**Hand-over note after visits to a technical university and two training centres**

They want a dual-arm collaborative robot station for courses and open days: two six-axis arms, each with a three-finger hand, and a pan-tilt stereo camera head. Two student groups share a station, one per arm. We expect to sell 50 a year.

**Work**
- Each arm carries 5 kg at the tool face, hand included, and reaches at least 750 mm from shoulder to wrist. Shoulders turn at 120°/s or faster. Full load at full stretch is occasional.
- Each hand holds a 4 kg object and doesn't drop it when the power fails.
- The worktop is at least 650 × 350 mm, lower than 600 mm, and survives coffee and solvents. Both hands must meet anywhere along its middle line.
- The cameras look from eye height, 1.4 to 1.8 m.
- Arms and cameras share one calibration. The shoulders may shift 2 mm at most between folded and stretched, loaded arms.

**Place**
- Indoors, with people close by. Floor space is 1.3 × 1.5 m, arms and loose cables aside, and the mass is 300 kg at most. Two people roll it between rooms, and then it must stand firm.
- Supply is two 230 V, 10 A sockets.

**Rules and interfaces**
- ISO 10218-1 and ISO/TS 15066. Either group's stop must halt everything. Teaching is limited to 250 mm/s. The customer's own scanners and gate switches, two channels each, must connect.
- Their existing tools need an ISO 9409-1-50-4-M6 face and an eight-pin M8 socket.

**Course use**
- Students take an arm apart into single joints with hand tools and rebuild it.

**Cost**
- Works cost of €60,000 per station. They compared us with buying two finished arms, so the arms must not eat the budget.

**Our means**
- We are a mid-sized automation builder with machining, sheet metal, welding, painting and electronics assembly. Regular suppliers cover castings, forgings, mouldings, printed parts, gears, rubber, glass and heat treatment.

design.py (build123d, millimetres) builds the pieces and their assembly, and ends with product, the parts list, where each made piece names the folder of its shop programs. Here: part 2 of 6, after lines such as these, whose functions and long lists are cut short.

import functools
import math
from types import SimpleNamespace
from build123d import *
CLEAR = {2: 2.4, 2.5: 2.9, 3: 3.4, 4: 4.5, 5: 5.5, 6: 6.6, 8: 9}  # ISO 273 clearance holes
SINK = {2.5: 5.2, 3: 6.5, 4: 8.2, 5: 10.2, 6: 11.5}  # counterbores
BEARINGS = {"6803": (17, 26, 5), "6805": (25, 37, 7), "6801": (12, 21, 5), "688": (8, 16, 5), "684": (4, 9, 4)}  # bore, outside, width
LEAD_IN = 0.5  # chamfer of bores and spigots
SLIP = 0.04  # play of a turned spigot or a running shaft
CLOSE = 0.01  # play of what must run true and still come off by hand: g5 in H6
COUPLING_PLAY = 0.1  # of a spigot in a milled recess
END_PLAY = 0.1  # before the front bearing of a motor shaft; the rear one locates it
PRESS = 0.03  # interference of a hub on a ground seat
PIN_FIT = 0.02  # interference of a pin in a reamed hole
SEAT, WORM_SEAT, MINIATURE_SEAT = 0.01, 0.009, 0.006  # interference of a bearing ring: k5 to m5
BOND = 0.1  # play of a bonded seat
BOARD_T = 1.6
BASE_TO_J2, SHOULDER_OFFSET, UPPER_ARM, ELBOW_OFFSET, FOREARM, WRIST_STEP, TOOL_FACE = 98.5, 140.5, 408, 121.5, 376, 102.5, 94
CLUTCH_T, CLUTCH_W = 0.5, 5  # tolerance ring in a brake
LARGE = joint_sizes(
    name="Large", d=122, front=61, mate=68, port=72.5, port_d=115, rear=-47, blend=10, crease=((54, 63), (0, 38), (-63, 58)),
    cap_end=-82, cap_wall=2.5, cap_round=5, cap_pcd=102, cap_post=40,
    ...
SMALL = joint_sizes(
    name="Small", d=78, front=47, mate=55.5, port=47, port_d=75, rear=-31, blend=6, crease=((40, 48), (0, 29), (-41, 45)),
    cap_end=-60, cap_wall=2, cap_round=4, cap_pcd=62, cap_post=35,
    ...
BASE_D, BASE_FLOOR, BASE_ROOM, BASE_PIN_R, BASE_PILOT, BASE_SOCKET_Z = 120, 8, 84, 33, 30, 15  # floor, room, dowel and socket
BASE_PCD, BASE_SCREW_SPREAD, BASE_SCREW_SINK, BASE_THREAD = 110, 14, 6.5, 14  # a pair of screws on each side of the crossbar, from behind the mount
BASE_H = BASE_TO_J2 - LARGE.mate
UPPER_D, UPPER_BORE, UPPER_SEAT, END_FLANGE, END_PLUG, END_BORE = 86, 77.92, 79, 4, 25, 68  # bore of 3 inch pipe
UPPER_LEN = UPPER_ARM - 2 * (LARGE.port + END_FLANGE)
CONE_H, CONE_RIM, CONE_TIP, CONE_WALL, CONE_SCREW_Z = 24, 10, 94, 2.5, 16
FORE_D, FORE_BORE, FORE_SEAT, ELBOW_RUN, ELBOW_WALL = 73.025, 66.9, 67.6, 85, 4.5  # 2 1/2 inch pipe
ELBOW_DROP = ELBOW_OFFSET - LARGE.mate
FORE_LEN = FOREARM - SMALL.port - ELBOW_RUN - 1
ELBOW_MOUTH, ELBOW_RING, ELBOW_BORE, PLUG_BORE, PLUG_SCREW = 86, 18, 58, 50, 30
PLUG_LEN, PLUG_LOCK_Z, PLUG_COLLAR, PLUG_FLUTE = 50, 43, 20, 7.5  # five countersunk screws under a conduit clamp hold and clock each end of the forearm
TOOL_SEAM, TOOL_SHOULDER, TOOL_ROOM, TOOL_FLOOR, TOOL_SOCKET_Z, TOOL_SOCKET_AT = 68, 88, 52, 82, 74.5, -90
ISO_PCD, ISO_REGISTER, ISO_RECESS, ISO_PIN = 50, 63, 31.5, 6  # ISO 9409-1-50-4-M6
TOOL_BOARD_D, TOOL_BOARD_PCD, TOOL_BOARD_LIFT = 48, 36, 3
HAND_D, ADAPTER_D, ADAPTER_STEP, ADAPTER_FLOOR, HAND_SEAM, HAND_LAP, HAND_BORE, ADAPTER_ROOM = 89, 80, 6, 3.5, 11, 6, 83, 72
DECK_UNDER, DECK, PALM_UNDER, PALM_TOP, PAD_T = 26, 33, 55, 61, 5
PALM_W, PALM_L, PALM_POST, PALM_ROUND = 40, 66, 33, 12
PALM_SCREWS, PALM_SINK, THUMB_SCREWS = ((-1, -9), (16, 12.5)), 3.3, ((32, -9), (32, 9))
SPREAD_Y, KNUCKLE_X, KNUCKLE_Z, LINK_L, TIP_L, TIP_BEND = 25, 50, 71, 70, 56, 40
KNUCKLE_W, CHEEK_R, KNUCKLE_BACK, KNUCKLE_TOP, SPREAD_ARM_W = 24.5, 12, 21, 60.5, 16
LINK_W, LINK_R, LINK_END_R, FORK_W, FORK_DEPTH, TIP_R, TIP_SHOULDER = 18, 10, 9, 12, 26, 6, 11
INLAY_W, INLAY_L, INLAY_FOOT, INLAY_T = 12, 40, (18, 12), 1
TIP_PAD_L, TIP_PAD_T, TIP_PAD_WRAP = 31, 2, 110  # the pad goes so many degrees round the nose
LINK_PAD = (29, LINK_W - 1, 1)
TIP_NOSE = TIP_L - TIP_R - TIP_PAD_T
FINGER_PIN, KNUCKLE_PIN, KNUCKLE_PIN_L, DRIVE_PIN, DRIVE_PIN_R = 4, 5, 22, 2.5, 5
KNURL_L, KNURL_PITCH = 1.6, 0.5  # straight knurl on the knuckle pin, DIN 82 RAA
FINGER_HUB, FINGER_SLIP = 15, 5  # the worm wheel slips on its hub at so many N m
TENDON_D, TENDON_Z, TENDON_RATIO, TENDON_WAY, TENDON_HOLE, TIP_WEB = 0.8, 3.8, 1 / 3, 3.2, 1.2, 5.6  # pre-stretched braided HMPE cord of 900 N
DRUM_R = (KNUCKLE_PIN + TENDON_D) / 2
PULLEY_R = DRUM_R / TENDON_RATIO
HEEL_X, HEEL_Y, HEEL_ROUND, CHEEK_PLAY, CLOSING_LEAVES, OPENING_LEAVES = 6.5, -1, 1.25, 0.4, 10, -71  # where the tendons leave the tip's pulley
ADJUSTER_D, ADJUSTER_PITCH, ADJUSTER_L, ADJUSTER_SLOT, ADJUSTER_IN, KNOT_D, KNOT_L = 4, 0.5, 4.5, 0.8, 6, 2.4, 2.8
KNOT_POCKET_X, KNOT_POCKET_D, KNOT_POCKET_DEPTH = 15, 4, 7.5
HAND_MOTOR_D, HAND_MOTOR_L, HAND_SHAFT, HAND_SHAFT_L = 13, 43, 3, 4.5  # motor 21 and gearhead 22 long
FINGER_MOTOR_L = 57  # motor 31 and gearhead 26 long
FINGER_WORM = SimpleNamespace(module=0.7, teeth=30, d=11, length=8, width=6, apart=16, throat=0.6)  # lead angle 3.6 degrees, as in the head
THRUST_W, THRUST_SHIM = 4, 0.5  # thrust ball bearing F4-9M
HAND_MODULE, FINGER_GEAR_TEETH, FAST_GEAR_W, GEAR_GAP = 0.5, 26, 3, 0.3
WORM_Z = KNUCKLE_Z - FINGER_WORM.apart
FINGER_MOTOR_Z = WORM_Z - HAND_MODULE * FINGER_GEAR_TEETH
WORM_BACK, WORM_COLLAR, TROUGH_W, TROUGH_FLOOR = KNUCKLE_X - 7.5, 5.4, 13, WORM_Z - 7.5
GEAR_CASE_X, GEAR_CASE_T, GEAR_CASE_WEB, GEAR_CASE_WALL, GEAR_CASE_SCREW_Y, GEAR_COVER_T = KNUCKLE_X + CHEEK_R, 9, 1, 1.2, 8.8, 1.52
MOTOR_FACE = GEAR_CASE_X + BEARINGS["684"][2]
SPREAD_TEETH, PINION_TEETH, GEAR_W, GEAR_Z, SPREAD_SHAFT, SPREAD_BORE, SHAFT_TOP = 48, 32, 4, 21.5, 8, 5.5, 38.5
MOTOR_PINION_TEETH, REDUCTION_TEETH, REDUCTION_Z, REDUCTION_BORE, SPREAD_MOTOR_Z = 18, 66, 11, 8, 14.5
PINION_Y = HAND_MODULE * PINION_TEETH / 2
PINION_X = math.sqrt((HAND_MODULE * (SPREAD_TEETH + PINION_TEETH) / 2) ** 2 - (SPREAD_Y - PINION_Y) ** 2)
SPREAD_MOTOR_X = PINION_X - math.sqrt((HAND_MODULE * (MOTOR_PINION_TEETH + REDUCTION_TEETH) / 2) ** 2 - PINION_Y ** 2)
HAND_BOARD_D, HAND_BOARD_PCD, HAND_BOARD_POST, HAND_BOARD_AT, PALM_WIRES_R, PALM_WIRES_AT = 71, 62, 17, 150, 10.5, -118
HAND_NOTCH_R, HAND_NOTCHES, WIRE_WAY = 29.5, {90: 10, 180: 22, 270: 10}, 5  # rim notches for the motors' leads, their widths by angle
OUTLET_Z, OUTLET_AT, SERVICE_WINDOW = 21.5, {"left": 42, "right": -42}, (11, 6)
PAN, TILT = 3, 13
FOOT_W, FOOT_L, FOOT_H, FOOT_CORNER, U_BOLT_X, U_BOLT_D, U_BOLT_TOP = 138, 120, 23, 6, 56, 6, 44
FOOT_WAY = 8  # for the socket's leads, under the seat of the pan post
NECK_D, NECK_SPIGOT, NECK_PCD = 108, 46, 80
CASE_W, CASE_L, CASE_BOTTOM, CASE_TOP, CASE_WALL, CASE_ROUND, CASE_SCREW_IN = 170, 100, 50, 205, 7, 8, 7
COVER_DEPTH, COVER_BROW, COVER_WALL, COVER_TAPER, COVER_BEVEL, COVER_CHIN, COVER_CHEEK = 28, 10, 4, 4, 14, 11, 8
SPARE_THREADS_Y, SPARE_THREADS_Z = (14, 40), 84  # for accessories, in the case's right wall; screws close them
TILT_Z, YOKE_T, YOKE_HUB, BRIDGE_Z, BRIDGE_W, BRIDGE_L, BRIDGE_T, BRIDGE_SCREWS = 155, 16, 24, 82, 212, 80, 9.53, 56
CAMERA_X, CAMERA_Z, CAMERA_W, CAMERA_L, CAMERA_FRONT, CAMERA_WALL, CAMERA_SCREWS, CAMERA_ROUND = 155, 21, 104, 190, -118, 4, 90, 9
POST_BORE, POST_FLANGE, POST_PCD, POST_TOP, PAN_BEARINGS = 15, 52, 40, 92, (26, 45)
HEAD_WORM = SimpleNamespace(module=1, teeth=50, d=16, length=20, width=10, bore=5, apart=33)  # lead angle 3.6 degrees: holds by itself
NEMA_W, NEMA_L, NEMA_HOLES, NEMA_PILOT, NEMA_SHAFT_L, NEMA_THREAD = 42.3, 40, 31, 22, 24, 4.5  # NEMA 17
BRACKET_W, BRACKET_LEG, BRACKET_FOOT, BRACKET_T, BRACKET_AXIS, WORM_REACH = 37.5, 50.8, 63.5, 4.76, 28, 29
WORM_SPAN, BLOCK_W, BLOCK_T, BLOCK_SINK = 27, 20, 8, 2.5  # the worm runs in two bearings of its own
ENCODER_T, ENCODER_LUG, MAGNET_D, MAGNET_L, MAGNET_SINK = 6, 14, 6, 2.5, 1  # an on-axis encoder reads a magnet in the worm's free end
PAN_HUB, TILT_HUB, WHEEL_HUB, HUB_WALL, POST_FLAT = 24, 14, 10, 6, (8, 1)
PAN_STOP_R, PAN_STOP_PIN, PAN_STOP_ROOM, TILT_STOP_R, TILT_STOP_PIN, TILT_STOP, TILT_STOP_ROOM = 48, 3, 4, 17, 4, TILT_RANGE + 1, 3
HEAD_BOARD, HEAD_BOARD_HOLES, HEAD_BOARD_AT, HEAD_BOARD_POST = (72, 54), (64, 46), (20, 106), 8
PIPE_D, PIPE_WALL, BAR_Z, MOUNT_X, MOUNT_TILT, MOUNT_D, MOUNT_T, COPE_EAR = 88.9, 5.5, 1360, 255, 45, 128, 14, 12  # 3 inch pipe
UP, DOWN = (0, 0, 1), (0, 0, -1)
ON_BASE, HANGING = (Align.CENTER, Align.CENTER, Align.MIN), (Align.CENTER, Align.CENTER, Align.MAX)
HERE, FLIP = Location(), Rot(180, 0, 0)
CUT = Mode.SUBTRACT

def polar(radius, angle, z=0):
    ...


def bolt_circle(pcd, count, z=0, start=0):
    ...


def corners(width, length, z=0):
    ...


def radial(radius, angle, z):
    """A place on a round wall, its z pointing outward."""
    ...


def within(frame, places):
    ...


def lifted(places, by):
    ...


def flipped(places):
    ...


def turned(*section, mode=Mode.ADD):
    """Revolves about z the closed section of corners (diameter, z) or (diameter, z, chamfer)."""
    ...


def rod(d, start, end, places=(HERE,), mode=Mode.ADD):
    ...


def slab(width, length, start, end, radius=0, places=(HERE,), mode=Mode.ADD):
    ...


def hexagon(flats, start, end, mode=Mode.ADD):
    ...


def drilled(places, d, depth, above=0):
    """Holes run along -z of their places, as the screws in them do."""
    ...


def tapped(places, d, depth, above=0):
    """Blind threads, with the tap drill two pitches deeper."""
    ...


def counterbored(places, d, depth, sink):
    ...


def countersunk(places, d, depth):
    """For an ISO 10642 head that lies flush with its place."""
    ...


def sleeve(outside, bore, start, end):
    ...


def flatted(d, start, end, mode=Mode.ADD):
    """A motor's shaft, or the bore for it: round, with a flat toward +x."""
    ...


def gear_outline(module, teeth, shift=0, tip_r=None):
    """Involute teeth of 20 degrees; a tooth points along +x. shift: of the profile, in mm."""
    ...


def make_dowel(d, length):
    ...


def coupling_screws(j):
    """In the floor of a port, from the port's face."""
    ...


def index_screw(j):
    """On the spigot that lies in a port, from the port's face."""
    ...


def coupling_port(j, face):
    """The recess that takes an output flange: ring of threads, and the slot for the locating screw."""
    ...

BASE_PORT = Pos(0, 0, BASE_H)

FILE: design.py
BASE_SOCKET = radial(BASE_D / 2 - 1.5, 90, BASE_SOCKET_Z)
BASE_PIN = polar(BASE_PIN_R, 0)
BASE_EARTH = Pos(-30, 8, BASE_FLOOR)  # bare seat for the earth tag
ELBOW_PORT = Pos(0, 0, -ELBOW_DROP) * FLIP
ELBOW_END = Pos(ELBOW_RUN, 0, 0) * Rot(0, 90, 0)
WRIST_PORT = Pos(0, 0, FORE_LEN + 1) * Rot(0, 180, 0)
TOOL_PORT = Pos(0, 0, SMALL.mate) * FLIP
TOOL_SOCKET = radial(SMALL.port_d / 2 - 1, TOOL_SOCKET_AT, TOOL_SOCKET_Z)


def base_screws(z):
    return flipped([polar(BASE_PCD / 2, side + spread, z) for side in (90, 270) for spread in (-BASE_SCREW_SPREAD, BASE_SCREW_SPREAD)])


def cone_screws(radius, z):
    return [radial(radius, angle, z) for angle in (90, 270)]


def upper_arm_pin(z):
    """The dowel that clocks the tube to an end, under the cone."""
    return radial(UPPER_D / 2, 0, z)


def plug_screws(radius=FORE_D / 2 - 0.2):
    """From the face of the wrist's port, or the elbow's shoulder."""
    return [radial(radius, angle, PLUG_LOCK_Z) for angle in range(0, 360, 72)]


def tool_ring_screws(z):
    return flipped(bolt_circle(SMALL.couple_pcd, 5, z, 36))


def iso_screws(z):
    return bolt_circle(ISO_PCD, 4, z, 45)


def make_arm_base():
    with BuildPart() as base:
        turned((0, -3), (BASE_PILOT - SLIP, -3, LEAD_IN), (BASE_PILOT - SLIP, 0), (BASE_D, 0, LEAD_IN), (BASE_D, BASE_H, 1), (BASE_ROOM, BASE_H), (BASE_ROOM, BASE_FLOOR), (0, BASE_FLOOR))
        rod(20, -3, BASE_FLOOR, mode=CUT)
        coupling_port(LARGE, BASE_PORT)
        tapped(base_screws(0), 6, BASE_THREAD)
        rod(ISO_PIN, 0, BASE_FLOOR, [BASE_PIN], CUT)
        drilled([BASE_EARTH], 4, BASE_FLOOR)
        drilled([BASE_SOCKET], 12, (BASE_D - BASE_ROOM) / 2)
        drilled([BASE_SOCKET], 18, 0, above=3)
    return base.part


def make_upper_arm_tube():
    with BuildPart() as tube:
        turned((UPPER_SEAT, 0, LEAD_IN), (UPPER_D, 0), (UPPER_D, UPPER_LEN), (UPPER_SEAT, UPPER_LEN, LEAD_IN), (UPPER_SEAT, UPPER_LEN - END_PLUG - 1), (UPPER_BORE, UPPER_LEN - END_PLUG - 2), (UPPER_BORE, END_PLUG + 2), (UPPER_SEAT, END_PLUG + 1))
        for z in (CONE_SCREW_Z - END_FLANGE, UPPER_LEN - CONE_SCREW_Z + END_FLANGE):
            drilled(cone_screws(UPPER_D / 2, z), CLEAR[3], 6)
            drilled([upper_arm_pin(z)], 4, 6)
    return tube.part


def make_upper_arm_end():
    """z from the port's face."""
    spigot, plug, top = LARGE.spigot_d - COUPLING_PLAY, UPPER_SEAT - BOND, END_FLANGE + END_PLUG
    with BuildPart() as end:
        turned((END_BORE, -LARGE.spigot_h, 1), (spigot, -LARGE.spigot_h, LEAD_IN), (spigot, END_FLANGE), (plug, END_FLANGE), (plug, top, 1), (END_BORE, top, 1))
        rod(CLEAR[4], 0, LARGE.spigot_h + END_FLANGE, coupling_screws(LARGE), CUT)
        drilled(cone_screws(UPPER_D / 2, CONE_SCREW_Z), 3, 12)
        drilled([upper_arm_pin(CONE_SCREW_Z)], 4 - PIN_FIT, 12)
        tapped([index_screw(LARGE)], LARGE.screw, LARGE.screw + 2)
    return end.part


def make_cone_half():
    rim, inside, bore = LARGE.port_d, LARGE.port_d - 2 * CONE_WALL, UPPER_D + 0.1
    screw = cone_screws(UPPER_D / 2 + 3, CONE_SCREW_Z)[:1]
    with BuildPart() as cone:
        turned((inside, 0.2), (rim, 0.2), (rim, CONE_RIM, 2), (CONE_TIP, CONE_H), (bore, CONE_H), (bore, CONE_RIM + 1), (inside - 4, CONE_RIM + 1), (inside, CONE_RIM - 2))
        split(bisect_by=Plane.XZ.offset(-0.1), keep=Keep.BOTTOM)
        drilled(screw, CLEAR[3], 4)
        drilled(screw, SINK[3], 0, above=15)
    return cone.part


def elbow_body(wall=0):
    """Round sections that swing through a right angle while they narrow from the port to the tube."""
    port_r, tube_r, sections = LARGE.port_d / 2, FORE_D / 2, []
    for step in range(5):
        swing = math.radians(90 * step / 4)
        run, rise = 1 - math.cos(swing), math.sin(swing)
        back = Vector(-port_r + (ELBOW_RUN + port_r) * run, 0, -ELBOW_DROP + (ELBOW_DROP + tube_r) * rise)
        throat = Vector(port_r + (ELBOW_RUN - port_r) * run, 0, -ELBOW_DROP + (ELBOW_DROP - tube_r) * rise)
        across = throat - back
        less = wall and wall + (tube_r - ELBOW_BORE / 2 - wall) * run ** 2
        sections.append((Plane((back + throat) / 2, across, across.cross(Vector(0, 1, 0))), across.length / 2 - less))
    with BuildPart() as body:
        for plane, radius in sections:
            with BuildSketch(plane):
                Circle(radius)
        loft()
    return body.part


def elbow_room():
    inside = elbow_body(ELBOW_WALL)
    with BuildPart() as room:
        add(inside)
        split(bisect_by=Plane(ELBOW_PORT).offset(-ELBOW_RING), keep=Keep.BOTTOM)
        rod(ELBOW_MOUTH, 0, -ELBOW_RING, [ELBOW_PORT])
        rod(ELBOW_BORE, 0, PLUG_LEN, [ELBOW_END])
    return room.part


def make_elbow():
    outside, room = elbow_body(), elbow_room()
    with BuildPart() as elbow:
        add(outside)
        rod(FORE_SEAT - BOND, 0, PLUG_LEN, [ELBOW_END])
        chamfer(elbow.edges().sort_by(Axis.X)[-1], 0.4)
        add(room, mode=CUT)
        coupling_port(LARGE, ELBOW_PORT)
        drilled(within(ELBOW_END, plug_screws()), 3, 9)
    return elbow.part


def make_forearm_tube():
    with BuildPart() as tube:
        turned((FORE_SEAT, 0, 0.3), (FORE_D, 0, 0.8), (FORE_D, FORE_LEN, 0.8), (FORE_SEAT, FORE_LEN, 0.3), (FORE_SEAT, FORE_LEN - PLUG_LEN), (FORE_BORE, FORE_LEN - PLUG_LEN - 1), (FORE_BORE, PLUG_LEN + 2), (FORE_SEAT, PLUG_LEN + 1))
        countersunk(plug_screws() + within(WRIST_PORT, plug_screws()), 3, 4)
    return tube.part


def make_forearm_end():
    """z from the port's face."""
    spigot, plug = SMALL.spigot_d - COUPLING_PLAY, FORE_SEAT - SLIP
    with BuildPart() as end:
        turned((PLUG_BORE, -SMALL.spigot_h, 1), (spigot, -SMALL.spigot_h, LEAD_IN), (spigot, 1), (plug, 1), (plug, PLUG_LEN, LEAD_IN), (PLUG_BORE, PLUG_LEN, 1))
        rod(CLEAR[3], 0, SMALL.spigot_h + PLUG_COLLAR, coupling_screws(SMALL), CUT)
        with BuildSketch(Plane.XY.offset(PLUG_COLLAR)):  # flutes for the screw heads
            with PolarLocations((SMALL.couple_pcd + PLUG_FLUTE) / 2, SMALL.couple_n, 180 / SMALL.couple_n):
                SlotCenterToCenter(PLUG_FLUTE, PLUG_FLUTE)
        extrude(amount=PLUG_LEN, mode=CUT)
        drilled(plug_screws(), 3, 13)
        tapped([index_screw(SMALL)], SMALL.screw, SMALL.screw + 2)
    return end.part


def make_tool_ring():
    pilot, floor = TOOL_ROOM - SLIP, SMALL.flange_face
    with BuildPart() as ring:
        turned((TOOL_ROOM - 4, SMALL.mate), (SMALL.port_d, SMALL.mate), (SMALL.port_d, TOOL_SEAM, 0.3), (pilot, TOOL_SEAM), (pilot, TOOL_SEAM + 1.5, 0.3), (TOOL_ROOM - 4, TOOL_SEAM + 1.5))
        coupling_port(SMALL, TOOL_PORT)
        drilled(within(TOOL_PORT, coupling_screws(SMALL)), SMALL.screw, TOOL_SEAM - floor)
        counterbored(tool_ring_screws(floor), 2.5, TOOL_SEAM - floor, 3)
    return ring.part


def make_tool_flange():
    with BuildPart() as flange:
        turned((0, TOOL_FLOOR), (TOOL_ROOM, TOOL_FLOOR), (TOOL_ROOM, TOOL_SEAM, LEAD_IN), (SMALL.port_d, TOOL_SEAM, 0.3), (SMALL.port_d, TOOL_SHOULDER, 1), (ISO_REGISTER, TOOL_SHOULDER),
               (ISO_REGISTER, TOOL_FACE, LEAD_IN), (ISO_RECESS, TOOL_FACE, LEAD_IN), (ISO_RECESS, TOOL_FACE - 5), (0, TOOL_FACE - 5))
        tapped(iso_screws(TOOL_FACE), 6, 8)
        drilled([polar(ISO_PCD / 2, 0, TOOL_FACE)], ISO_PIN, 7)
        tapped(tool_ring_screws(TOOL_SEAM), 2.5, 6.5)
        tapped(flipped(bolt_circle(TOOL_BOARD_PCD, 2, TOOL_FLOOR)), 2, 4.2)
        drilled([TOOL_SOCKET], 8, (SMALL.port_d - TOOL_ROOM) / 2)
        drilled([TOOL_SOCKET], 11.5, 0, above=2)
    return flange.part


def round_board(d, pcd, start, screw):
    with BuildPart() as board:
        rod(d, 0, BOARD_T)
        drilled(bolt_circle(pcd, 2, BOARD_T, start), screw + 0.2, BOARD_T)
    return board.part


def make_tool_board():
    return round_board(TOOL_BOARD_D, TOOL_BOARD_PCD, 0, 2)


def make_tool_socket():
    """M8 socket under its knurled cap."""
    with BuildPart() as socket:
        turned((0, -6), (8, -6), (8, 0), (11, 0), (11, 2), (9, 2), (9, 3), (12, 3, LEAD_IN), (12, 14, 1), (0, 14))
        rod(0.8, 3, 14, bolt_circle(12, 20), CUT)
    return socket.part


def make_panel_socket():
    """M12 socket."""
    with BuildPart() as socket:
        rod(12, -9, 13)
        hexagon(15, 0, 3)
    return socket.part


# ================================================================ worm sets
def worm(w):
    """Single start, right hand, along z; a groove faces +x at z = 0."""
    lead, tip_r, root_r, slope = math.pi * w.module, w.d / 2 + w.module, w.d / 2 - 1.25 * w.module, math.tan(math.radians(20))
    half = lambda r: lead / 4 + (r - w.d / 2) * slope
    turns, over = math.ceil(w.length / 2 / lead) + 1, tip_r + 0.2 * w.module
    with BuildPart() as groove:
        with BuildLine():
            Helix(lead, lead, w.d / 2)
        with BuildSketch(Plane.XZ):
            Polygon((root_r, -half(root_r)), (over, -half(over)), (over, half(over)), (root_r, half(root_r)), align=None)
        sweep(is_frenet=True)
    with BuildPart() as screw:
        Cylinder(tip_r, w.length, rotation=(0, 0, 45))
        for turn in range(-turns, turns):
            with Locations((0, 0, turn * lead)):
                add(groove.part, mode=CUT)
    return screw.part


def worm_teeth(w):
    """Helical at the worm's lead angle, about z = 0."""
    twist = math.degrees(w.width * w.module / w.d / (w.module * w.teeth / 2))
    face = (Pos(0, 0, -w.width / 2) * Rot(0, 0, -twist / 2) * gear_outline(w.module, w.teeth)).face()
    return Solid.extrude_linear_with_rotation(face, (0, 0, -w.width / 2), (0, 0, w.width), twist)


def worm_sag(w, z):
    """How far the worm's tip falls back from the wheel, z beside the wheel's middle."""
    tip_r = w.d / 2 + w.module
    return tip_r - math.sqrt(tip_r ** 2 - z ** 2)


def throated_teeth(w):
    """Teeth that wrap round the worm, as a hob of the worm's size leaves them when it is fed straight in; about z = 0."""
    throat_r, half = w.module * (w.teeth / 2 + 1), w.width / 2
    sections = []
    for z in (-half, -half / 2, 0, half / 2, half):
        outline = gear_outline(w.module, w.teeth, worm_sag(w, z), throat_r + w.throat * (z / half) ** 2)
        sections.append(polar(0, math.degrees(2 * z / w.d / w.teeth), z) * outline)
    with BuildPart() as teeth:
        loft(sections)
    return teeth.part


# ================================================================ hand
ACROSS = Rot(90, 0, 0)  # z along a finger's pins
KNUCKLE = Pos(KNUCKLE_X, 0, KNUCKLE_Z) * ACROSS
OUTWARD = Rot(0, 90, 0)  # z along a finger's motor and worm, x toward the deck
HAND_OUTLETS = {side: radial(HAND_D / 2 - 0.4, angle, OUTLET_Z) for side, angle in OUTLET_AT.items()}
HAND_WINDOW = radial(HAND_D / 2, 0, OUTLET_Z) * Rot(0, 0, 90)
GEAR_CASE = Pos(GEAR_CASE_X, 0, WORM_Z) * OUTWARD
CASE_MOTOR = Pos(WORM_Z - FINGER_MOTOR_Z, 0)  # from the gear case's place, as the next
MOTOR_LOCK = CASE_MOTOR * Pos(0, -KNUCKLE_W / 2, 2.2) * ACROSS
PALM_LOCK = Pos(-PALM_W / 2, 0, DECK + 3) * Rot(0, -90, 0)
SPREAD_AXES = (Pos(0, SPREAD_Y), Pos(0, -SPREAD_Y))
PINION, IDLER, SPREAD_MOTOR = Pos(PINION_X, PINION_Y), Pos(PINION_X, -PINION_Y), Pos(SPREAD_MOTOR_X, 0)
DRIVE_PINS = [polar(DRIVE_PIN_R, angle) for angle in (135, 225)]
# From the tip's pulley, z along each tendon into the heel.
CLOSING_WAY, OPENING_WAY = [polar(PULLEY_R + (TENDON_HOLE - TENDON_D + BOND) / 2, angle, side * TENDON_Z) * Rot(90 * side, 0, 0) for side, angle in ((1, CLOSING_LEAVES), (-1, OPENING_LEAVES))]
ADJUSTER = CLOSING_WAY * Pos(0, 0, ADJUSTER_IN + ADJUSTER_L + 2 * ADJUSTER_PITCH)
KNOT_POCKET = Pos(KNOT_POCKET_X, -LINK_END_R, -TENDON_Z) * ACROSS
OPENING_RUN = (KNOT_POCKET_X - OPENING_WAY.position.X) / OPENING_WAY.z_axis.direction.X
TENDON_ANCHORS = [radial(KNUCKLE_PIN / 2, knot + turn, KNUCKLE_PIN_L / 2 + side * TENDON_Z) for side, knot in ((-1, 50), (1, 90)) for turn in (0, 180)]  # no tendon winds over its knot
PALM_WIRES, THUMB_WIRES = SPREAD_MOTOR * polar(PALM_WIRES_R, PALM_WIRES_AT), Pos(4 - PALM_W / 2, PALM_POST / 2 - 4)
MOTOR_TAIL = MOTOR_FACE - FINGER_MOTOR_L
THUMB_TURN = Pos(MOTOR_TAIL - WIRE_WAY, THUMB_WIRES.position.Y)  # corner of the channel for the thumb's leads


def motor_nets(axis):
    axis = axis.replace(" ", "")
    return [*[f"{axis}_{lead}" for lead in ("U", "V", "W", "H1", "H2", "H3")], "+3V3", "GND"]


def hand_board_posts(z):
    return flipped(bolt_circle(HAND_BOARD_PCD, 2, z, HAND_BOARD_AT))


def gear_case_screws(z):
    return [Pos(CASE_MOTOR.position.X / 2, side * GEAR_CASE_SCREW_Y, z) for side in (-1, 1)]


def shell_screws(radius):
    return [radial(radius, angle, HAND_SEAM + HAND_LAP / 2) for angle in (60, 180, 300)]


def tendon_lines():
    """From where the two tendons cross, z toward the tip."""
    slant = math.degrees(math.asin((DRUM_R + PULLEY_R) / LINK_L))
    return [Pos(LINK_L * DRUM_R / (DRUM_R + PULLEY_R), 0, side * TENDON_Z) * radial(0, side * slant, 0) for side in (-1, 1)]


def inlay_places():
    return lifted([KNUCKLE], KNUCKLE_W / 2 - INLAY_T) + lifted([KNUCKLE], -KNUCKLE_W / 2)


def inlay_outline(less=0):
    """An L that hangs from the knuckle pin, its foot toward the palm."""
    radius, bottom = INLAY_W / 2 - less, INLAY_W / 2 - INLAY_L + less
    toe, instep = INLAY_W / 2 - INLAY_FOOT[0] + less, bottom + INLAY_FOOT[1] - 2 * less
    with BuildSketch() as plan:
        with BuildLine():
            CenterArc((0, 0), radius, 0, 180)
            Polyline((-radius, 0), (-radius, instep), (toe, instep), (toe, bottom), (radius, bottom), (radius, 0))
        make_face()
        fillet(plan.vertices().filter_by(lambda v: v.Y < -1), 2.6 - less)
    return plan.sketch


def make_hand_adapter():
    """Stays on the tool flange; the hand comes off it with three radial screws."""
    pilot, spigot, top = ISO_RECESS - SLIP, HAND_BORE - SLIP, HAND_SEAM + HAND_LAP
    with BuildPart() as adapter:
        turned((20, -3), (pilot, -3, LEAD_IN), (pilot, 0), (ADAPTER_D, 0, 1), (ADAPTER_D, ADAPTER_STEP), (HAND_D, ADAPTER_STEP, 1), (HAND_D, HAND_SEAM, 0.3), (spigot, HAND_SEAM), (spigot, top, 1),
               (ADAPTER_ROOM, top, 1), (ADAPTER_ROOM, ADAPTER_FLOOR), (20, ADAPTER_FLOOR))
        drilled(iso_screws(ADAPTER_FLOOR), CLEAR[6], ADAPTER_FLOOR)
        drilled([polar(ISO_PCD / 2, 0, ADAPTER_FLOOR)], ISO_PIN - PIN_FIT, ADAPTER_FLOOR)
        drilled(shell_screws(HAND_D / 2), 3, 10)
    return adapter.part


def hand_shell(side):
    with BuildPart() as shell:
        turned((0, DECK_UNDER), (HAND_BORE, DECK_UNDER), (HAND_BORE, HAND_SEAM, LEAD_IN), (HAND_D, HAND_SEAM, 0.3), (HAND_D, DECK, 1), (0, DECK))
        rod(SPREAD_SHAFT + 2, DECK_UNDER, DECK, SPREAD_AXES, CUT)
        rod(CLEAR[3], DECK_UNDER, DECK, [Pos(*spot) for spot in PALM_SCREWS + THUMB_SCREWS], CUT)
        rod(SINK[3], DECK_UNDER, DECK_UNDER + PALM_SINK, [Pos(*spot) for spot in PALM_SCREWS], CUT)
        rod(HAND_MOTOR_D, DECK_UNDER, DECK, [SPREAD_MOTOR], CUT)
        rod(3, DECK_UNDER, DECK, [PINION, IDLER], CUT)
        rod(WIRE_WAY - 0.5, DECK_UNDER, DECK, [PALM_WIRES, THUMB_WIRES], CUT)
        drilled(hand_board_posts(DECK_UNDER), 2.5, DECK - DECK_UNDER)
        drilled(shell_screws(HAND_D / 2), CLEAR[3], 4)
        drilled([HAND_OUTLETS[side]], 8, 4)
        drilled([HAND_OUTLETS[side]], 11.5, 0, above=2)
        slab(*SERVICE_WINDOW, 0, -2, 1.7, [HAND_WINDOW], CUT)  # a blind recess
    return shell.part


def make_left_hand_shell():
    return hand_shell("left")


def make_right_hand_shell():
    return hand_shell("right")


def make_palm():
    with BuildPart() as palm:
        slab(PALM_W, PALM_POST, DECK, PALM_UNDER, 4)
        slab(PALM_W, PALM_L, PALM_UNDER, PALM_TOP, PALM_ROUND)
        rod(FINGER_PIN + 0.03, PALM_UNDER, PALM_TOP, SPREAD_AXES, CUT)
        rod(HAND_MOTOR_D, DECK, PALM_TOP - 1, [SPREAD_MOTOR], CUT)
        slab(PALM_WIRES_R + 8, 8, DECK, PALM_TOP - 1, 3.9, [PALM_WIRES * Pos(-PALM_WIRES_R / 2, 0)], CUT)  # way for the spread motor's leads
        slab(2 * (PALM_W / 2 - MOTOR_TAIL + 1.5 * WIRE_WAY), HAND_MOTOR_D + 1, DECK, FINGER_MOTOR_Z + HAND_MOTOR_D / 2 + 0.5, 3.3, [Pos(PALM_W / 2, 0)], CUT)  # room for the thumb's motor
        with BuildSketch(Plane.XY.offset(DECK)):  # its leads go round the spread motor, to a hole that is clear of the gears
            for end in (Vector(THUMB_TURN.position.X, 0), THUMB_WIRES.position):
                SlotCenterPoint((THUMB_TURN.position + end) / 2, end, WIRE_WAY)
        extrude(amount=2 * WIRE_WAY, mode=CUT)
        tapped([Pos(*spot, DECK) * FLIP for spot in PALM_SCREWS], 3, 9.5)
        drilled([PALM_LOCK], 3, PALM_W / 2 + SPREAD_MOTOR_X)
    return palm.part


def make_palm_pad():
    with BuildPart() as pad:
        slab(PALM_W, PALM_L, 0, PAD_T, PALM_ROUND)
    return pad.part

def knuckle(foot):
    """The two cheeks that carry a finger; motor and worm slide in under them from outside, leads first."""
    _, seat, width = BEARINGS["684"]
    inlay, floor = inlay_outline(), GEAR_CASE_X - WORM_BACK + width + THRUST_SHIM + THRUST_W + END_PLAY
    with BuildPart() as block:
        with BuildSketch(Plane.XZ):
            with BuildLine():
                Polyline((KNUCKLE_X - CHEEK_R, KNUCKLE_Z), (KNUCKLE_X - CHEEK_R, KNUCKLE_TOP), (KNUCKLE_BACK, KNUCKLE_TOP), (KNUCKLE_BACK, foot), (GEAR_CASE_X, foot), (GEAR_CASE_X, KNUCKLE_Z))
                CenterArc((KNUCKLE_X, KNUCKLE_Z), CHEEK_R, 0, 180)
            make_face()
        extrude(amount=KNUCKLE_W / 2, both=True)
        slab(4 * CHEEK_R, LINK_W + 0.4, KNUCKLE_TOP, KNUCKLE_Z + CHEEK_R, places=[Pos(KNUCKLE_X, 0)], mode=CUT)
        slab(2 * (GEAR_CASE_X - WORM_BACK), TROUGH_W, TROUGH_FLOOR, KNUCKLE_TOP, 4.1, [Pos(GEAR_CASE_X, 0)], CUT)
        drilled([GEAR_CASE], seat, floor)
        drilled([GEAR_CASE], WORM_COLLAR, floor + 1)
        drilled([GEAR_CASE * CASE_MOTOR], HAND_MOTOR_D, FINGER_MOTOR_L - width + 0.5)
        drilled([GEAR_CASE * CASE_MOTOR], SPREAD_BORE, GEAR_CASE_X)
        tapped(within(GEAR_CASE, gear_case_screws(0)), 2.5, 6.5)
        rod(KNUCKLE_PIN - PIN_FIT, -KNUCKLE_W, KNUCKLE_W, [KNUCKLE], CUT)
        for place in inlay_places():
            extrude(place * inlay, INLAY_T, dir=heading(place), mode=CUT)
    return block.part


def make_thumb_knuckle():
    block = knuckle(DECK)
    with BuildPart() as thumb:
        add(block)
        tapped([Pos(*spot, DECK) * FLIP for spot in THUMB_SCREWS], 3, 6.5)
    return thumb.part


def make_spread_knuckle():
    foot, top = DECK + 0.3, PALM_UNDER - 0.2
    block = knuckle(foot)
    with BuildPart() as swing:
        with BuildSketch(Plane.XY.offset(foot)):
            Circle(SPREAD_ARM_W / 2)
            Rectangle(KNUCKLE_BACK, SPREAD_ARM_W, align=(Align.MIN, Align.CENTER))
        extrude(amount=top - foot)
        add(block)
        rod(SPREAD_SHAFT, foot, SHAFT_TOP, mode=CUT)
        rod(SPREAD_SHAFT - 0.2, SHAFT_TOP, FINGER_MOTOR_Z + 3.5, mode=CUT)
        rod(SPREAD_BORE, -SPREAD_ARM_W, KNUCKLE_BACK, [radial(0, 0, FINGER_MOTOR_Z)], CUT)
        rod(HAND_MOTOR_D, MOTOR_TAIL - 0.5, KNUCKLE_BACK, [radial(0, 0, FINGER_MOTOR_Z)], CUT)
        rod(FINGER_PIN - PIN_FIT, FINGER_MOTOR_Z, top, mode=CUT)
    return swing.part


def make_knuckle_inlay():
    outline = inlay_outline(0.2)
    with BuildPart() as inlay:
        extrude(outline, INLAY_T, dir=UP)
    return inlay.part


def gear_room(wall=0):
    """Round the two gears between a finger's motor and its worm."""
    apart = CASE_MOTOR.position.X
    with BuildSketch() as plan:
        with Locations((apart / 2, 0)):
            SlotCenterToCenter(apart, apart + 2 * (HAND_MODULE + GEAR_GAP + wall))
            if wall:
                RectangleRounded(apart + 6, KNUCKLE_W, 2)
        if not wall:
            with Locations(*gear_case_screws(0)):
                Circle(CLEAR[2.5] / 2 + 1, mode=CUT)
    return plan.sketch


def make_finger_gear_case():
    """Holds the motor's nose and the worm's outer bearing."""
    (_, seat, width), outline, room = BEARINGS["684"], gear_room(GEAR_CASE_WALL), gear_room()
    with BuildPart() as case:
        extrude(outline, GEAR_CASE_T, dir=UP)
        extrude(Pos(0, 0, width + GEAR_CASE_WEB) * room, GEAR_CASE_T, dir=UP, mode=CUT)
        rod(seat, 0, width, mode=CUT)
        rod(HAND_MOTOR_D, 0, width, [CASE_MOTOR], CUT)
        rod(seat - 2, 0, GEAR_CASE_T, [HERE, CASE_MOTOR], CUT)
        drilled(gear_case_screws(GEAR_CASE_T), CLEAR[2.5], GEAR_CASE_T)
        drilled([MOTOR_LOCK], 2.5, KNUCKLE_W / 2)
    return case.part


def make_finger_gear_cover():
    outline = gear_room(GEAR_CASE_WALL)
    with BuildPart() as cover:
        extrude(outline, GEAR_COVER_T, dir=UP)
        drilled(gear_case_screws(GEAR_COVER_T), CLEAR[2.5], GEAR_COVER_T)
    return cover.part


def make_finger_link():
    """Along x from the knuckle pin; its pins lie along z, and it grips with +y."""
    edgewise = Rot(90, 0, 0)
    with BuildPart() as link:
        with BuildSketch():
            with BuildLine():
                CenterArc((0, 0), LINK_R, 90, 180)
                Line((0, -LINK_R), (LINK_L, -LINK_END_R))
                CenterArc((LINK_L, 0), LINK_END_R, -90, 180)
                Line((LINK_L, LINK_END_R), (0, LINK_R))
            make_face()
        extrude(amount=LINK_W / 2, both=True)
        slab(2 * FORK_DEPTH, FORK_W, -LINK_R, LINK_R, 3.3, [edgewise], CUT)
        slab(2 * LINK_END_R + 8, FORK_W, -LINK_R, LINK_R, 3.3, [Pos(LINK_L, 0) * edgewise], CUT)
        rod(TENDON_WAY, 0, LINK_L - FORK_DEPTH, tendon_lines(), CUT)
        rod(KNUCKLE_PIN + 0.03, -LINK_W, LINK_W, mode=CUT)
        rod(FINGER_PIN - PIN_FIT, -LINK_W, LINK_W, [Pos(LINK_L, 0)], CUT)
        rod(DRIVE_PIN - PIN_FIT, -LINK_W, LINK_W, DRIVE_PINS, CUT)
    return link.part


def make_finger_tip():
    """Each tendon runs off the pulley into the heel and ends in a stopper knot: the closing one in its adjuster, the opening one in a pocket of the back."""
    with BuildSketch() as outline:
        with BuildLine():
            ThreePointArc((0, PULLEY_R), (-(LINK_END_R + PULLEY_R) / 2, (PULLEY_R - LINK_END_R) / 2), (0, -LINK_END_R))
            Polyline((0, -LINK_END_R), (TIP_L / 2, -LINK_END_R), (TIP_NOSE, -TIP_R))
            CenterArc((TIP_NOSE, 0), TIP_R, -90, 180)
            Polyline((TIP_NOSE, TIP_R), (TIP_NOSE - TIP_PAD_L - 1, TIP_R), (0, PULLEY_R))
        make_face()
    with BuildSketch() as groove:
        Rectangle(2 * TIP_SHOULDER, 4 * LINK_END_R)
        Circle(PULLEY_R - TENDON_D / 2, mode=CUT)
        with Locations((HEEL_X, HEEL_Y)):
            Rectangle(TIP_SHOULDER, 2 * LINK_END_R, align=(Align.MIN, Align.MAX), mode=CUT)
        fillet(groove.vertices().filter_by(lambda v: v.X > 0 and -LINK_END_R < v.Y < HEEL_Y / 2), HEEL_ROUND)
    with BuildPart() as tip:
        extrude(outline.sketch, LINK_W / 2, both=True)
        for side in (-1, 1):  # a pulley on each side of the tongue
            extrude(Pos(0, 0, side * TIP_WEB / 2) * groove.sketch, LINK_W, dir=(0, 0, side), mode=CUT)
        rod(2 * (LINK_END_R + CHEEK_PLAY), (FORK_W - CHEEK_PLAY) / 2, LINK_W, [HERE, FLIP], CUT)  # room for the link's cheeks
        rod(TENDON_HOLE, 0, ADJUSTER_IN, [CLOSING_WAY], CUT)
        rod(ADJUSTER_D - ADJUSTER_PITCH, ADJUSTER_IN - 2 * ADJUSTER_PITCH, ADJUSTER_IN, [CLOSING_WAY], CUT)
        rod(ADJUSTER_D, ADJUSTER_IN, 2 * LINK_END_R, [CLOSING_WAY], CUT)
        rod(TENDON_HOLE, 0, OPENING_RUN, [OPENING_WAY], CUT)
        drilled([KNOT_POCKET], KNOT_POCKET_D, KNOT_POCKET_DEPTH)
        rod(FINGER_PIN + 0.03, -LINK_W, LINK_W, mode=CUT)
        rod(2.4, -LINK_W, LINK_W, [Pos(LINK_END_R + 6, 2), Pos(TIP_NOSE - 2, 0)], CUT)
        rod(2.4, LINK_W / 2 - 2, LINK_W, within(Pos(LINK_END_R + 6, -4), [HERE, FLIP]), CUT)
    return tip.part


def make_tendon_adjuster():
    """A hollow screw that hangs from z = 0. The closing tendon's knot lies under its slot; screwed outward, it draws both tendons of a finger tight."""
    with BuildPart() as screw:
        turned((TENDON_HOLE, -ADJUSTER_L), (ADJUSTER_D, -ADJUSTER_L), (ADJUSTER_D, 0, 0.2), (KNOT_D, 0), (KNOT_D, -KNOT_L), (TENDON_HOLE, -KNOT_L))
        slab(2 * ADJUSTER_D, ADJUSTER_SLOT, 0, -ADJUSTER_SLOT, mode=CUT)
    return screw.part


def make_knuckle_pin():
    """Pressed into the knuckle with its knurled end last, which holds it against the tendons' torque.
    Each tendon is drawn through a cross hole until its stopper knot, sealed with heat and glue, seats in the countersink."""
    blank = make_dowel(KNUCKLE_PIN, KNUCKLE_PIN_L)
    with BuildPart() as pin:
        add(blank)
        drilled(TENDON_ANCHORS, TENDON_HOLE, KNUCKLE_PIN / 2)
        with Locations(*TENDON_ANCHORS):
            Cone(0, TENDON_HOLE, TENDON_HOLE, align=HANGING, mode=CUT)
        with BuildSketch(Plane.XY.offset(KNUCKLE_PIN_L)):  # the knurl's grooves; its crests rise as far as these sink, and cut into the cheek
            with PolarLocations(KNUCKLE_PIN / 2, round(math.pi * KNUCKLE_PIN / KNURL_PITCH)):
                RegularPolygon(KNURL_PITCH / 4, 4)
        extrude(amount=-KNURL_L, mode=CUT)
    return pin.part


def make_finger_pad():
    """Its glued face is z = 0, and it curls up round the nose at x = 0."""
    with BuildPart() as pad:
        with BuildSketch(Plane.YZ) as strip:
            Rectangle(LINK_W, TIP_PAD_T, align=(Align.CENTER, Align.MAX))
        revolve(strip.sketch, Axis((0, 0, TIP_R), (0, -1, 0)), TIP_PAD_WRAP)
        extrude(strip.sketch, -TIP_PAD_L)
    return pad.part


def make_link_pad():
    with BuildPart() as pad:
        slab(*LINK_PAD[:2], 0, LINK_PAD[2], 2)
    return pad.part


def make_finger_worm():
    """Runs between two ball bearings; a thrust bearing on its tail takes the grip."""
    blank, (journal, _, width) = worm(FINGER_WORM), BEARINGS["684"]
    back, front, seat = WORM_BACK - KNUCKLE_X, GEAR_CASE_X - KNUCKLE_X, journal + MINIATURE_SEAT
    tail = back - width - THRUST_SHIM - THRUST_W
    with BuildPart() as screw:
        add(blank)
        turned((0, tail), (seat, tail, 0.3), (seat, back), (WORM_COLLAR, back), (WORM_COLLAR, front), (seat, front), (seat, front + width, 0.2), (0, front + width))
        flatted(HAND_SHAFT, front + width, front + width + HAND_SHAFT_L)
    return screw.part


def make_thrust_washer(running):
    """Half of a thrust bearing, drawn with half of the balls' height."""
    journal, seat, _ = BEARINGS["684"]
    return sleeve(seat - 0.2, journal, 0, THRUST_W / 2) if running else sleeve(seat, journal + 0.2, THRUST_W / 2 + END_PLAY, THRUST_W + END_PLAY)


def make_finger_wheel():
    """A throated rim, which drives its hub through a tolerance ring; a blow on the finger makes it slip before teeth or tendons are hurt."""
    teeth = throated_teeth(FINGER_WORM)
    with BuildPart() as wheel:
        add(teeth)
        rod(FINGER_HUB + 2 * CLUTCH_T, -LINK_W, LINK_W, mode=CUT)
    return wheel.part


def make_finger_hub():
    half = FINGER_WORM.width / 2
    with BuildPart() as hub:
        turned((KNUCKLE_PIN + 0.03, -half), (FINGER_HUB, -half, 0.3), (FINGER_HUB, half, 0.3), (KNUCKLE_PIN + 0.03, half))
        rod(DRIVE_PIN - PIN_FIT, -half, half, DRIVE_PINS, CUT)
    return hub.part


def make_finger_tolerance_ring():
    return sleeve(FINGER_HUB + 2 * CLUTCH_T + PRESS, FINGER_HUB - PRESS, -CLUTCH_W / 2, CLUTCH_W / 2)  # a corrugated strip


def spur_gear(teeth, bore, width=GEAR_W):
    outline = gear_outline(HAND_MODULE, teeth)
    with BuildPart() as gear:
        extrude(outline, width, dir=UP)
        rod(bore, 0, width, mode=CUT)
    return gear.part


def flatted_gear(teeth):
    outline = gear_outline(HAND_MODULE, teeth)
    with BuildPart() as gear:
        extrude(outline, FAST_GEAR_W, dir=UP)
        flatted(HAND_SHAFT + BOND, 0, FAST_GEAR_W, CUT)
    return gear.part


def make_finger_gear():
    return flatted_gear(FINGER_GEAR_TEETH)


def make_spread_motor_pinion():
    return flatted_gear(MOTOR_PINION_TEETH)


def make_spread_reduction_gear():
    return spur_gear(REDUCTION_TEETH, REDUCTION_BORE, FAST_GEAR_W)


def make_spread_gear():
    return spur_gear(SPREAD_TEETH, SPREAD_SHAFT - 0.5)


def make_spread_pinion():
    """Its hub hangs down to the reduction gear."""
    teeth, end, seat = spur_gear(PINION_TEETH, FINGER_PIN + 0.03), REDUCTION_Z - GEAR_Z, REDUCTION_BORE + PRESS
    with BuildPart() as gear:
        add(teeth)
        turned((FINGER_PIN + 0.03, end), (seat, end, 0.3), (seat, end + FAST_GEAR_W), (REDUCTION_BORE + 2, end + FAST_GEAR_W), (REDUCTION_BORE + 2, 0), (FINGER_PIN + 0.03, 0))
    return gear.part


def make_spread_idler():
    return spur_gear(PINION_TEETH, FINGER_PIN + 0.03)


def make_spread_shaft():
    gear, run, hub = SPREAD_SHAFT - 0.5 + PRESS, SPREAD_SHAFT - SLIP, SPREAD_SHAFT + PRESS
    with BuildPart() as shaft:
        turned((SPREAD_BORE, GEAR_Z, 0.3), (gear, GEAR_Z, 0.3), (gear, GEAR_Z + GEAR_W), (run, GEAR_Z + GEAR_W), (run, DECK + 0.3), (hub, DECK + 0.6), (hub, SHAFT_TOP, 0.3), (SPREAD_BORE, SHAFT_TOP, LEAD_IN))
    return shaft.part


def make_hand_board():
    blank = round_board(HAND_BOARD_D, HAND_BOARD_PCD, HAND_BOARD_AT, 2.5)
    with BuildPart() as board:
        add(blank)
        rod(8, 0, BOARD_T, [PINION], CUT)  # round the head of the pinion's screw
        for angle, width in HAND_NOTCHES.items():
            slab(HAND_BOARD_D - 2 * HAND_NOTCH_R, width, 0, BOARD_T, 3, [polar(HAND_BOARD_D / 2, angle)], CUT)
    return board.part


def make_hand_motor(length):
    """Its face is z = 0, its shaft points up."""
    with BuildPart() as motor:
        turned((0, -length), (HAND_MOTOR_D - SLIP, -length, LEAD_IN), (HAND_MOTOR_D - SLIP, 0, 0.6), (HAND_SHAFT + SLIP, 0), (HAND_SHAFT + SLIP, -4), (8 + SLIP, -4), (8 + SLIP, -8), (0, -8))
    return motor.part


def make_hand_motor_shaft():
    spindle = make_motor_spindle(HAND_SHAFT, HAND_SHAFT_L)
    with BuildPart() as shaft:
        add(spindle)
        rod(8, SLIP - 8, -4 - SLIP)
    return shaft.part


def make_motor_spindle(d, length):
    flat = max(0.3, length - 15)
    with BuildPart() as shaft:
        rod(d, -7.9, flat)
        flatted(d, flat, length)
        chamfer(shaft.edges().group_by(Axis.Z)[-1], 0.15)
    return shaft.part


def make_gear_screw(gear_z):
    """Shoulder screw, its shoulder seated on z = 0."""
    top = DECK_UNDER - gear_z + 0.1
    with BuildPart() as screw:
        turned((0, -5), (3, -5, 0.3), (3, 0), (FINGER_PIN, 0), (FINGER_PIN, top), (7, top), (7, top + 2.5, 0.3), (0, top + 2.5))
        hexagon(2, top + 1, top + 2.5, CUT)
    return screw.part


def make_hand_socket():
    """M8 socket."""
    with BuildPart() as socket:
        turned((0, -5), (8, -5), (8, 0), (11, 0), (11, 2), (8, 2), (8, 9), (0, 9))
    return socket.part


# ================================================================ head
CASE_H, CASE_MID = CASE_TOP - CASE_BOTTOM, (CASE_TOP + CASE_BOTTOM) / 2
CASE_FLOOR, CASE_SIDE = CASE_BOTTOM + CASE_WALL, CASE_W / 2 - CASE_WALL
U_BOLT_R = (PIPE_D + U_BOLT_D) / 2
FOOT_SOCKET = radial(FOOT_L / 2, 90, 10)
COVERS = [Rot(0, 0, turn) * Pos(0, -CASE_L / 2, CASE_MID) * Rot(90, 0, 0) for turn in (0, 180)]
TILT_SEATS = [radial(CASE_W / 2, angle, TILT_Z) for angle in (0, 180)]
YOKE_X = CAMERA_X - CAMERA_W / 2 - YOKE_T
YOKE_LOCK = Pos(0, -YOKE_HUB, YOKE_T / 2) * Rot(90, 0, 0)
YOKE_TOP_SCREWS = [Pos(side * BRIDGE_SCREWS / 2, BRIDGE_Z, YOKE_T / 2 + 1) * Rot(-90, 0, 0) for side in (-1, 1)]
# A worm lies along z of its place, its wheel toward +x, and the wall that carries its motor toward -y.
PAN_WORM = Location(Plane((0, -HEAD_WORM.apart, CASE_FLOOR + BRACKET_AXIS), (0, 1, 0), (1, 0, 0)))
TILT_WORM = Location(Plane((CASE_SIDE - BRACKET_AXIS, 0, TILT_Z - HEAD_WORM.apart), (0, 0, 1), (0, -1, 0)))
WORM_BLOCKS = [Rot(0, turn, 0) * Pos(0, 0, WORM_SPAN / 2) for turn in (0, 180)]
ENCODER_SEAT, ENCODER_SCREW = WORM_BLOCKS[0] * Pos(0, 0, BLOCK_T), Pos(0, -ENCODER_LUG)
SPARE_THREADS = [Pos(CASE_W / 2, y, SPARE_THREADS_Z) * Rot(0, 90, 0) for y in SPARE_THREADS_Y]
HEAD_BOARD_PLACE = Location(Plane((-CASE_SIDE, *HEAD_BOARD_AT), (0, 0, 1), (1, 0, 0)))
FOOT_STOP, NECK_STOP = polar(PAN_STOP_R, -90, FOOT_H - PAN_STOP_ROOM), polar(PAN_STOP_R, 90, FOOT_H + 1) * FLIP
TILT_STOPS = [Pos(0, 0, -TILT_STOP_R) * TILT_SEATS[0]]
PAN_WHEEL = polar(0, PAN + 90 - 12 * 360 / HEAD_WORM.teeth, PAN_WORM.position.Z)


def bracket_screws(above):
    """From the worm's place; they come from outside the case. above: how far over the wall that the bracket stands on."""
    end = BRACKET_FOOT - WORM_REACH - 5.5
    return [Pos(x, above - BRACKET_AXIS, z) * Rot(90, 0, 0) for x, z in ((8, end), (-8, end), (-11.5, -5))]


def block_screws(above):
    """From a bearing block's place; they come from under the bracket."""
    return [Pos(side * 5.5, above - BRACKET_AXIS, BLOCK_T / 2) * Rot(90, 0, 0) for side in (-1, 1)]


def wheel_lock(bore):
    return radial(bore / 2 + HUB_WALL, 90, -(HEAD_WORM.width + WHEEL_HUB) / 2)


def post_flat():
    """Under the pan wheel's set screw."""
    return PAN_WHEEL * wheel_lock(PAN_HUB) * Pos(0, 0, -HUB_WALL - POST_FLAT[1])


def neck_screws(z):
    return bolt_circle(NECK_PCD, 4, z)[:3]  # the pan drive stands over the fourth place


def cover_screws(z):
    return corners(CASE_W - 2 * CASE_SCREW_IN, CASE_H - 2 * CASE_SCREW_IN, z)


def camera_screws(z):
    """In the yoke's plane."""
    return [Pos(side * 18, CAMERA_Z + 20, z) for side in (-1, 1)]


def make_head_foot():
    with BuildPart() as foot:
        with BuildSketch() as plan:
            Rectangle(FOOT_W, FOOT_L)
            chamfer(plan.vertices(), FOOT_CORNER)
        extrude(amount=FOOT_H)
        drilled([Pos(0, 0, FOOT_H)], 2 * (PAN_STOP_R + PAN_STOP_PIN), PAN_STOP_ROOM)
        drilled([FOOT_STOP], PAN_STOP_PIN - PIN_FIT, 8)
        drilled([Pos(0, 0, FOOT_H)], POST_FLANGE, 8)
        drilled([Pos(0, 0, FOOT_H)], 26, FOOT_H - 3)
        tapped(bolt_circle(POST_PCD, 4, FOOT_H - 8, 45), 4, 9)
        drilled(corners(2 * U_BOLT_X, 2 * U_BOLT_R, FOOT_H), CLEAR[6], FOOT_H)
        drilled([FOOT_SOCKET], 12, 12)
        drilled([FOOT_SOCKET], FOOT_WAY, FOOT_L / 2)
    return foot.part


def make_u_bolt():
    """About the crossbar's axis."""
    top = PIPE_D / 2 + U_BOLT_TOP
    with BuildPart() as bolt:
        with BuildLine(Plane.YZ):
            Line((-U_BOLT_R, top), (-U_BOLT_R, 0))
            CenterArc((0, 0), U_BOLT_R, 180, 180)
            Line((U_BOLT_R, 0), (U_BOLT_R, top))
        with BuildSketch(Plane((0, -U_BOLT_R, top))):
            Circle(U_BOLT_D / 2)
        sweep()
    return bolt.part


def make_pan_post():
    journal, seat, hub = BEARINGS["6805"][0] + SEAT, FOOT_H - 8, PAN_BEARINGS[1] + BEARINGS["6805"][2]
    with BuildPart() as post:
        turned((POST_BORE, seat, 1), (POST_FLANGE - COUPLING_PLAY, seat, LEAD_IN), (POST_FLANGE - COUPLING_PLAY, seat + 4), (28, seat + 4), (28, PAN_BEARINGS[0]), (journal, PAN_BEARINGS[0]), (journal, hub, 0.25),
               (PAN_HUB - CLOSE, hub), (PAN_HUB - CLOSE, POST_TOP, LEAD_IN), (POST_BORE, POST_TOP, 1))
        slab(POST_FLAT[0], PAN_HUB, 0, HUB_WALL, places=[post_flat()], mode=CUT)
        drilled(bolt_circle(POST_PCD, 4, seat + 4, 45), CLEAR[4], 4)
    return post.part


def make_pan_spacer():
    """Between the inner rings, so that no press force goes through the balls."""
    journal, _, width = BEARINGS["6805"]
    return sleeve(journal + 3, journal + BOND, PAN_BEARINGS[0] + width, PAN_BEARINGS[1])


def make_head_neck():
    _, seat, width = BEARINGS["6805"]
    low, high, top = PAN_BEARINGS[0] + width, PAN_BEARINGS[1], CASE_BOTTOM + 4
    with BuildPart() as neck:
        turned((seat - SEAT, FOOT_H + 1, LEAD_IN), (NECK_D, FOOT_H + 1, 1), (NECK_D, CASE_BOTTOM), (NECK_SPIGOT - SLIP, CASE_BOTTOM), (NECK_SPIGOT - SLIP, top, LEAD_IN), (seat, top, LEAD_IN), (seat, high), (seat - 3, high), (seat - 3, low), (seat - SEAT, low))
        tapped(neck_screws(CASE_BOTTOM), 5, 11)
        drilled([NECK_STOP], PAN_STOP_PIN - PIN_FIT, 8)
    return neck.part


def ported_section(width, height, wall, radius, screws):
    """A closed section with a boss in each corner."""
    with BuildSketch() as room:
        Rectangle(width - 2 * wall, height - 2 * wall)
        with Locations(*corners(*screws)):
            Rectangle(12, 12, mode=CUT)
        fillet(room.vertices(), 2)
    with BuildSketch() as section:
        RectangleRounded(width, height, radius)
        add(room.sketch, mode=CUT)
    return section.sketch


def case_section():
    return ported_section(CASE_W, CASE_H, CASE_WALL, CASE_ROUND, (CASE_W - 2 * CASE_SCREW_IN, CASE_H - 2 * CASE_SCREW_IN))


def make_head_case():
    section = COVERS[0] * case_section()
    _, seat, width = BEARINGS["6801"]
    with BuildPart() as case:
        extrude(section, -CASE_L)
        rod(NECK_SPIGOT, CASE_BOTTOM, CASE_FLOOR, mode=CUT)
        drilled(neck_screws(CASE_FLOOR), CLEAR[5], CASE_WALL)
        drilled(TILT_SEATS, seat, width)
        drilled(TILT_SEATS, seat - 3, CASE_WALL)
        for place in (PAN_WORM, TILT_WORM):
            countersunk(within(place, bracket_screws(0.2 - CASE_WALL)), 4, CASE_WALL)
        drilled(TILT_STOPS, TILT_STOP_PIN - PIN_FIT, CASE_WALL)
        drilled(SPARE_THREADS, 4, CASE_WALL)
        drilled(within(HEAD_BOARD_PLACE, corners(*HEAD_BOARD_HOLES)), 2.5, CASE_WALL)
        for cover in COVERS:
            tapped(within(cover, cover_screws(0)), 4, 9)
    return case.part


def cover_body(less=0):
    """A shallow tray with bevelled cheeks and chin, whose brow slopes back under the bridge."""
    top, side, face, crease = CASE_H / 2 - less, CASE_W / 2 - less, COVER_DEPTH - less, TILT_Z - CASE_MID
    with BuildPart() as tray:
        with BuildSketch():
            RectangleRounded(2 * side, 2 * top, CASE_ROUND + 6 * less)
        extrude(amount=face, taper=COVER_TAPER)
        with BuildSketch(Plane.YZ):
            Polygon((crease, face), (top, COVER_BROW - less), (top, COVER_DEPTH), (crease, COVER_DEPTH + 1), align=None)
            Polygon((-top, face - COVER_BEVEL), (COVER_CHIN - top, face), (-top, face + 1), align=None)
        extrude(amount=CASE_W, both=True, mode=CUT)
        with BuildSketch(Plane.XZ):
            Polygon((side - COVER_CHEEK, face), (side, face - COVER_BEVEL), (side, face + 1), align=None)
            mirror(about=Plane.YZ)
        extrude(amount=CASE_H, both=True, mode=CUT)
        fillet(tray.faces().sort_by(Axis.Z)[-1].edges(), 3)
    return tray.part


def make_head_cover():
    outside, room = cover_body(), cover_body(COVER_WALL)
    with BuildPart() as cover:
        add(outside)
        add(room, mode=CUT)
        counterbored(cover_screws(COVER_DEPTH), 4, COVER_DEPTH, COVER_DEPTH - 9)
    return cover.part


def make_motor_bracket():
    """In its worm's place."""
    face = -WORM_REACH
    with BuildPart() as bracket:
        slab(BRACKET_W, BRACKET_LEG, face, face + BRACKET_T, places=[Pos(0, BRACKET_LEG / 2 - BRACKET_AXIS)])
        slab(BRACKET_W, BRACKET_T, face, face + BRACKET_FOOT, places=[Pos(0, BRACKET_T / 2 - BRACKET_AXIS)])
        rod(NEMA_PILOT, face, face + BRACKET_T, mode=CUT)
        drilled(corners(NEMA_HOLES, NEMA_HOLES, face + BRACKET_T), CLEAR[3], BRACKET_T)
        drilled(bracket_screws(0), 4, BRACKET_T)
        for block in WORM_BLOCKS:
            counterbored(within(block, block_screws(0)), 4, BRACKET_T, BLOCK_SINK)
    return bracket.part


def make_worm_block():
    """Its bearing seat opens toward the worm, at z = 0."""
    (_, seat, width), foot = BEARINGS["688"], BRACKET_AXIS - BRACKET_T
    with BuildPart() as block:
        slab(BLOCK_W, foot + BLOCK_W / 2, 0, BLOCK_T, places=[Pos(0, BLOCK_W / 4 - foot / 2)])
        turned((0, 0), (seat + 0.6, 0), (seat, 0.3), (seat, width), (seat - 3, width), (seat - 3, BLOCK_T), (0, BLOCK_T), mode=CUT)
        tapped(block_screws(BRACKET_T), 4, 9)
        rod(3, 0, BLOCK_T, [ENCODER_SCREW], CUT)
    return block.part


def make_worm_encoder():
    """Stands on z = 0, centred by its pilot in the worm block."""
    with BuildPart() as encoder:
        slab(BLOCK_W, BLOCK_W, 0, ENCODER_T, 2)
        slab(8, 8 + BLOCK_W / 2, 0, 2, 3, [ENCODER_SCREW * Pos(0, BLOCK_W / 4)])
        rod(BEARINGS["688"][1] - 3 - SLIP, -0.5, 0)
        rod(CLEAR[3], 0, 2, [ENCODER_SCREW], CUT)
    return encoder.part


def make_encoder_magnet():
    with BuildPart() as magnet:
        rod(MAGNET_D, 0, MAGNET_L)
    return magnet.part


def make_stepper():
    with BuildPart() as motor:
        slab(NEMA_W, NEMA_W, -NEMA_L, 0, 5)
        rod(NEMA_PILOT - SLIP, 0, 2)
        rod(HEAD_WORM.bore + SLIP, -8, 2, mode=CUT)
        rod(NEMA_PILOT + SLIP, -8, -4, mode=CUT)
        drilled(corners(NEMA_HOLES, NEMA_HOLES), 3, NEMA_THREAD)
    return motor.part


def make_stepper_shaft():
    spindle = make_motor_spindle(HEAD_WORM.bore, NEMA_SHAFT_L)
    with BuildPart() as shaft:
        add(spindle)
        rod(NEMA_PILOT, SLIP - 8, -4 - SLIP)
    return shaft.part


def make_head_worm():
    """The motor's shaft slides into it and turns it by its flat."""
    blank, (journal, _, width) = worm(HEAD_WORM), BEARINGS["688"]
    collar, end, seat = WORM_SPAN / 2, WORM_SPAN / 2 + width, journal + WORM_SEAT
    with BuildPart() as screw:
        add(blank)
        turned((0, -end), (seat, -end, 0.3), (seat, -collar), (journal + 2, -collar), (journal + 2, collar), (seat, collar), (seat, end, 0.3), (0, end))
        flatted(HEAD_WORM.bore + BOND, -end, end, CUT)
        rod(MAGNET_D + BOND, end - MAGNET_SINK, end, mode=CUT)
    return screw.part


def head_wheel(bore, reach=0):
    """reach: how far a thin sleeve goes on from the hub."""
    teeth, half = worm_teeth(HEAD_WORM), HEAD_WORM.width / 2
    with BuildPart() as wheel:
        add(teeth)
        rod(bore + 2 * HUB_WALL, -half, -half - WHEEL_HUB)
        rod(bore + 3.5, -half, -half - WHEEL_HUB - reach)
        rod(bore, half, -half - WHEEL_HUB - reach, mode=CUT)
        drilled([wheel_lock(bore)], 5, HUB_WALL + 2)
    return wheel.part


def make_pan_wheel():
    """Its hub holds the upper bearing down."""
    return head_wheel(PAN_HUB, CASE_FLOOR + BRACKET_AXIS - HEAD_WORM.width / 2 - WHEEL_HUB - PAN_BEARINGS[1] - BEARINGS["6805"][2])
